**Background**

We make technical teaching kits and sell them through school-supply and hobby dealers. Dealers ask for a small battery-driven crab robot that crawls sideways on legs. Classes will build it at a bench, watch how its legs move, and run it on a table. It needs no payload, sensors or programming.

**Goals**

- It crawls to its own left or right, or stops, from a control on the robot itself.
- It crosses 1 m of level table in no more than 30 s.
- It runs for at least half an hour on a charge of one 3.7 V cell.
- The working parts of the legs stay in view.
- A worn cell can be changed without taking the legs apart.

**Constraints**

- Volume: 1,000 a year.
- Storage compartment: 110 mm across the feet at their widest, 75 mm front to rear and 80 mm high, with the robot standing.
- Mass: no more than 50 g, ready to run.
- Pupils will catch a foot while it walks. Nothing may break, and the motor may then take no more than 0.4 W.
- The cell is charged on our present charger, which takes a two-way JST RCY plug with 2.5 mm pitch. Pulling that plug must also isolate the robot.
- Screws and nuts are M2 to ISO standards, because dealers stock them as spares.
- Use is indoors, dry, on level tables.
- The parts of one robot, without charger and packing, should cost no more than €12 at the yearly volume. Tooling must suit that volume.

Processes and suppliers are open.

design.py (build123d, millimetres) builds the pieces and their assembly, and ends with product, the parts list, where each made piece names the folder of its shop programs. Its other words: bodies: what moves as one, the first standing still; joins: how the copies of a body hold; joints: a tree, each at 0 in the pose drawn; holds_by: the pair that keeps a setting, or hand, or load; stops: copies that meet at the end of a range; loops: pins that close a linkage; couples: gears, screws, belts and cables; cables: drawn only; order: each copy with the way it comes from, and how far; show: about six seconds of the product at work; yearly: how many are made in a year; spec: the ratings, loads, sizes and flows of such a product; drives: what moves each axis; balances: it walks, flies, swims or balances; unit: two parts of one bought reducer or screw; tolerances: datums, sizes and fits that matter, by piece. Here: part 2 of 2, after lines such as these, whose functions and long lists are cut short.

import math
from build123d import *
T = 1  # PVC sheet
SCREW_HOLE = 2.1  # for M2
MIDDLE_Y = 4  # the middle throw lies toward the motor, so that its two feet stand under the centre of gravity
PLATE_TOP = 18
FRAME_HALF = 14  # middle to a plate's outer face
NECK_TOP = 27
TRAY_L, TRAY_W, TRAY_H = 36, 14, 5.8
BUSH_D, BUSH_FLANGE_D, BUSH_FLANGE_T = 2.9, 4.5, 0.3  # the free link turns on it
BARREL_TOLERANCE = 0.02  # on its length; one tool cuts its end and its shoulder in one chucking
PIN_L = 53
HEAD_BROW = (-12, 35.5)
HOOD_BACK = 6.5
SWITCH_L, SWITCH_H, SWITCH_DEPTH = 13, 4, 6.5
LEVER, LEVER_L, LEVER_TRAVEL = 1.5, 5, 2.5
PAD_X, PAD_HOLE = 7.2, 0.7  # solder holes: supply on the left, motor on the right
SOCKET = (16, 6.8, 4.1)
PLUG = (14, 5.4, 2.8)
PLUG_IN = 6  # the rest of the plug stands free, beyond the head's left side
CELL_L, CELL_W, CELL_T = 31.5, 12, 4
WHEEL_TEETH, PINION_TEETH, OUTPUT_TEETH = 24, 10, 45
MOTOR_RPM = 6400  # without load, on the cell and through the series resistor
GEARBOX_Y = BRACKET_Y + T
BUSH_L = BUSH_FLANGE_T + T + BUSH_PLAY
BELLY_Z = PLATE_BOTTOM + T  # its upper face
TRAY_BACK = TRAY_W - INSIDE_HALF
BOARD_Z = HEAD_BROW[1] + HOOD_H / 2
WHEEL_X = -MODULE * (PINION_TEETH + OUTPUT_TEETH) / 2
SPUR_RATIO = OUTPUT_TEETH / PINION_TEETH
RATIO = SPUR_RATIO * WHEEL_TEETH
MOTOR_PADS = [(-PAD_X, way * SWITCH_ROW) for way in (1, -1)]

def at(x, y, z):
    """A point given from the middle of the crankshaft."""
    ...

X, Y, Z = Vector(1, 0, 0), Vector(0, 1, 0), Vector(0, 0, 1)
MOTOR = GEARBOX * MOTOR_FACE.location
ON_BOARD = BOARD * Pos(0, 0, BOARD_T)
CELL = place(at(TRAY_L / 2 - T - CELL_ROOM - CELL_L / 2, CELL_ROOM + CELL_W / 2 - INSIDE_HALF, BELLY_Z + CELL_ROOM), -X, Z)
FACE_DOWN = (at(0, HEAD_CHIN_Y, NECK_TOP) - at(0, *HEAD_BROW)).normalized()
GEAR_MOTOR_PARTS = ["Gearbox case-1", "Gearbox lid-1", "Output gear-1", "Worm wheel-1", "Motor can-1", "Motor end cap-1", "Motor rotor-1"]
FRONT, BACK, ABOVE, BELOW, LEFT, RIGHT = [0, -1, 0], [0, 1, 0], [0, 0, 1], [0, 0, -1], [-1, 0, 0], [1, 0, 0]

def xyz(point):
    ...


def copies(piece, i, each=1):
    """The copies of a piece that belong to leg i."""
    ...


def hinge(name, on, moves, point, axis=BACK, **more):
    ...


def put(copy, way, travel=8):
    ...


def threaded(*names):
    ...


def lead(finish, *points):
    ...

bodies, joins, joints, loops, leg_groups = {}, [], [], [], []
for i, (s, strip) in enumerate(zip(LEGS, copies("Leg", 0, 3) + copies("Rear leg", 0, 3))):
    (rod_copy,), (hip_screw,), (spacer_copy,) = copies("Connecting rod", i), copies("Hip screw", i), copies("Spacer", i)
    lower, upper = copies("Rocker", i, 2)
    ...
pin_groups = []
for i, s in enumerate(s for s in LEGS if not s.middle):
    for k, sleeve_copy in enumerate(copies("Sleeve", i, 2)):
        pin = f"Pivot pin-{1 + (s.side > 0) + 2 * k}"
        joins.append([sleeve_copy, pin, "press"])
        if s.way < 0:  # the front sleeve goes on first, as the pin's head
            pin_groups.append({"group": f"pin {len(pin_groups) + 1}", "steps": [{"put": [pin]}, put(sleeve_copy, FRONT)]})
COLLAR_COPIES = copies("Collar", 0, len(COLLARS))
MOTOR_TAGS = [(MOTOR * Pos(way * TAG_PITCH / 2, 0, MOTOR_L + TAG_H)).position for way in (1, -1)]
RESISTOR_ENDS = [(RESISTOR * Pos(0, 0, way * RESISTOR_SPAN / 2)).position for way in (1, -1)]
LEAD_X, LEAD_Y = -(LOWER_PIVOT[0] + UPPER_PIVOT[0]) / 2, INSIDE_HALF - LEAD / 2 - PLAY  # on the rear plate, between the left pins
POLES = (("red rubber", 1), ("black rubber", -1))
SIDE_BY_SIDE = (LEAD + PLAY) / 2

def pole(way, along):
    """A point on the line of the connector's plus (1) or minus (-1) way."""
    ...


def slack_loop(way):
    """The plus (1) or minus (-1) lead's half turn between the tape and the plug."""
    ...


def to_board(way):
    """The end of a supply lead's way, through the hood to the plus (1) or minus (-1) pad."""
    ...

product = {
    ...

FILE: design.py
    "joins": [
        *joins,
        *[[copy, "Crankshaft-1", "press"] for copy in COLLAR_COPIES],
        ["Drive dog-1", "Output gear-1", "press"],
        *[["Belly-1", other, "glue"] for other in ("Plate-1", "Plate-2", "Frame nut-3", "Frame nut-4")],
        *[["Cell tray-1", other, "glue"] for other in ("Frame nut-5", "Foam tape-1")],
        ["Cell-1", "Foam tape-1", "glue"],  # the tape's own adhesive; a worn cell is changed together with its tray, by one screw
        ["Cell-1", "Cell protection-1", "glue"],  # welded to the cell's tabs and taped down, as sold
        # A spot of varnish locks the neck's nuts on their screws too; a driver breaks it
        *[[f"Frame nut-{k}", f"Frame screw-{k}", "glue"] for k in (1, 2)],
        *[["Head-1", other, "glue"] for other in ("Neck-1", "Eye-1", "Eye-2", "Cheek-1", "Cheek-2", "Switch hood-1")],
        *[["Switch hood-1", other, "glue"] for other in ("Cheek-1", "Cheek-2", "Cap-1", "Switch body-1")],
        ["Switch board-1", "Switch body-1", "solder"],
        ["Battery socket-1", "Neck-1", "glue"],
        ["Series resistor-1", "Battery socket-1", "glue"],  # bedded in a bead of silicone, its soldered ends in shrink sleeve
        ["Battery plug-1", "Battery socket-1", "press"],  # a friction lock, pulled apart by hand for charging
    ],
    "joints": [
        hinge("crank", "frame", "crank", at(0, -FRAME_HALF, 0)),
        hinge("worm wheel", "frame", "worm wheel", at(WHEEL_X, GEARBOX_Y, 0)),
        hinge("rotor", "frame", "rotor", MOTOR.position, ABOVE),
        {"name": "switch", "type": "slide", "on": "frame", "moves": "switch lever", "at": xyz((ON_BOARD * Pos(0, 0, SWITCH_DEPTH)).position), "axis": [1, 0, 0],
         "range": [-LEVER_TRAVEL, LEVER_TRAVEL], "holds_by": ["Switch lever-1", "Switch body-1"]},
        *joints,
    ],
    "stops": [{"joint": "switch", "at": way * LEVER_TRAVEL, "between": ["Switch lever-1", "Switch body-1"]} for way in (-1, 1)],
    "loops": loops,
    "couples": [
        {"follows": "worm wheel", "drive": "crank", "ratio": -SPUR_RATIO, "between": ["Worm wheel-1", "Output gear-1"], "unit": True},
        {"follows": "rotor", "drive": "worm wheel", "ratio": WHEEL_TEETH, "between": ["Motor rotor-1", "Worm wheel-1"], "unit": True},
    ],
    # The gear motor gives 0.22 N m for each ampere above 25 mA, its gears passing on 45 %. The series resistor lets 0.156 A through
    # on a full cell, so a held foot meets 29 mN m at most. Walking asks 4 mN m; speed is without load
    "drives": [{"joint": "crank", "by": ["Motor can-1", "Motor rotor-1"], "rated": 0.012, "peak": 0.029, "speed": round(MOTOR_RPM * 6 / RATIO), "brake": False}],
    "balances": True,
    # Supply: one rail, 3.7 V from the protected 110 mAh cell; 0.05 A walking, 0.16 A stalled.
    # Cell: red and black leads to the keyed plug. Pulling the plug isolates everything, and the kit's charger takes the same plug.
    # Socket: red and black leads to J1. The series resistor lies in the red one; in a stall it takes 0.3 W, and holds the motor to 0.4 W.
    # A dab of adhesive relieves the leads in the hood's holes, and a strip of tape holds the cell's on the rear plate, clear of the links.
    # There is no brake, encoder or sensor; the worm holds the pose.
    "cables": [
        *[lead("#0f5a40 rubber",
               ((ON_BOARD * Pos(x, y)).position, BACK),
               (at(-x, HOOD_BACK - T, BOARD_Z + math.copysign(SIDE_BY_SIDE, y)), BACK),
               (at(-x - 1 + y / 2, FRAME_HALF, NECK_TOP + 5), [-0.2, 0.6, -0.75]),
               (tag + Vector(3, -8, 1.5), [-0.5, 0.85, -0.1]),
               (tag, [0, 0.95, -0.3])) for (x, y), tag in zip(MOTOR_PADS, MOTOR_TAGS)],
        lead("red rubber", (pole(1, -SOCKET[0]), RIGHT), (pole(1, -SOCKET[0] - 3.5) + Z * 2, ABOVE), (RESISTOR_ENDS[0], LEFT)),
        lead("red rubber", (RESISTOR_ENDS[1], LEFT), (RESISTOR_ENDS[1] + Vector(-2.5, 0.5, 3.5), ABOVE), *to_board(1)),
        lead("black rubber", (pole(-1, -SOCKET[0]), RIGHT), (pole(-1, -SOCKET[0] - 3) + Z * 2.5, ABOVE), (pole(-1, -SOCKET[0]) + Z * 5, LEFT),
             (pole(-1, -SOCKET[0] / 2) + Z * 5, LEFT), (at(-PAD_X, HOOD_BACK + 2.5, HEAD_BROW[1] + 1), ABOVE), *to_board(-1)),
        *[lead(finish,
               ((CELL * Pos(CELL_L / 2, -2, CELL_T / 2 + way * SIDE_BY_SIDE)).position, [-0.5, 0.85, 0]),
               (at(T - TRAY_L / 2 + 0.8, TRAY_BACK - 1.8, BELLY_Z + 2.5 + way * SIDE_BY_SIDE), [-0.2, 1, 0]),
               (at(LEAD_X - 1.5 + way * SIDE_BY_SIDE, MIDDLE_Y + 1, BELLY_Z + 2.5 + way * SIDE_BY_SIDE), [0.3, 0.95, 0]),
               (at(LEAD_X + way * SIDE_BY_SIDE, LEAD_Y, 0), ABOVE),
               (at(LEAD_X + way * SIDE_BY_SIDE, LEAD_Y, PLATE_TOP), ABOVE),
               *slack_loop(way),
               (pole(way, PLUG[0] - PLUG_IN) - Z * 6, LEFT),
               (pole(way, PLUG[0] - PLUG_IN + 3) - Z * 3, ABOVE),
               (pole(way, PLUG[0] - PLUG_IN), RIGHT)) for finish, way in POLES],
    ],
    "order": [
        # Each leg is screwed together flat on the bench
        *leg_groups,
        *pin_groups,
        {"group": "belly", "steps": [{"put": ["Belly-1"]}, put(["Frame nut-3", "Frame nut-4"], ABOVE)]},
        {"group": "cell", "steps": [{"put": ["Cell tray-1"]}, put("Frame nut-5", ABOVE), put("Foam tape-1", BELOW), put(["Cell-1", "Cell protection-1"], BELOW)]},
        {"group": "drive", "steps": [{"put": ["Motor bracket-1"]}, put(GEAR_MOTOR_PARTS, BACK), put(["Motor screw-1", "Motor screw-2"], FRONT), put("Drive dog-1", FRONT)]},
        # The four leads are passed through the hood and soldered to the board before the switch goes in
        {"group": "switch", "steps": [{"put": ["Switch board-1"]}, put(["Switch body-1", "Switch lever-1"], BACK), put("Switch hood-1", BACK, 15)]},
        {"group": "head", "steps": [
            {"put": ["Neck-1"]}, put("Head-1", ABOVE), put(["Eye-1", "Eye-2"], xyz(FACE_DOWN.cross(X))), put(["Cheek-1", "Cheek-2"], ABOVE),
            put("@switch", ABOVE), put("Cap-1", ABOVE), put("Battery socket-1", BACK), put("Series resistor-1", BACK)]},
        # The crankshaft stands in a vice by its nose; legs, collars and plates are threaded on from its rear end, the foremost first
        {"put": ["Crankshaft-1"]},
        *threaded("@front left", "@front right", "Collar-1", "Plate-1", "Collar-2", "Collar-3", "@middle left", "@middle right", "Collar-4", "Collar-5", "Plate-2"),
        *[put(name, BACK, 15) for name in ("Collar-6", "@rear right", "@rear left", "Collar-7")],
        put("@head", ABOVE, 20),
        put("Frame nut-1", BELOW, 4), put("Frame screw-1", FRONT),
        put("Frame nut-2", BELOW, 4), put("Frame screw-2", BACK),
        put("@belly", BELOW),
        # The pins go in dry: each hub is swung into line in turn, until the front sleeve meets the first
        *[put(f"@{group['group']}", FRONT, PIN_L + 2) for group in pin_groups],
        put(copies("Sleeve", 1, 4), BACK),
        # The crank is turned to meet the dog's slot, and the lower pins pilot the bracket; the motor's leads are soldered to its tags
        put("@drive", BACK, 22), put(["Frame screw-3", "Frame screw-4"], BELOW),
        {"put": ["@cell"], "path": [[-TRAY_L - 2, 0, 0], [0, -4.5, 0], [-TRAY_L, 0, 0]]}, put("Frame screw-5", BELOW),
        put("Battery plug-1", LEFT),
    ],
    "show": [
        {"move": {"switch": LEVER_TRAVEL}, "seconds": 0.4},
        {"move": {"crank": 720}, "seconds": 2.3, "steady": True},
        {"move": {"switch": -LEVER_TRAVEL}, "seconds": 0.4},
        {"move": {"crank": 0}, "seconds": 2.3, "steady": True},
        {"move": {"switch": 0}, "seconds": 0.3},
    ],
    "tolerances": {"Joint bush": {"datums": [[(BUSH_D + BUSH_FLANGE_D) / 4, 0, BUSH_FLANGE_T], [BUSH_D / 2, 0, BUSH_FLANGE_T + T / 2]],
                                  "features": [{"at": [(SCREW_HOLE + BUSH_D) / 4, 0, BUSH_L], "place": BARREL_TOLERANCE}]}},
    "spec": {"grams": 40, "volts": 3.7, "watts": 0.4, "run_hours": 0.5},
}
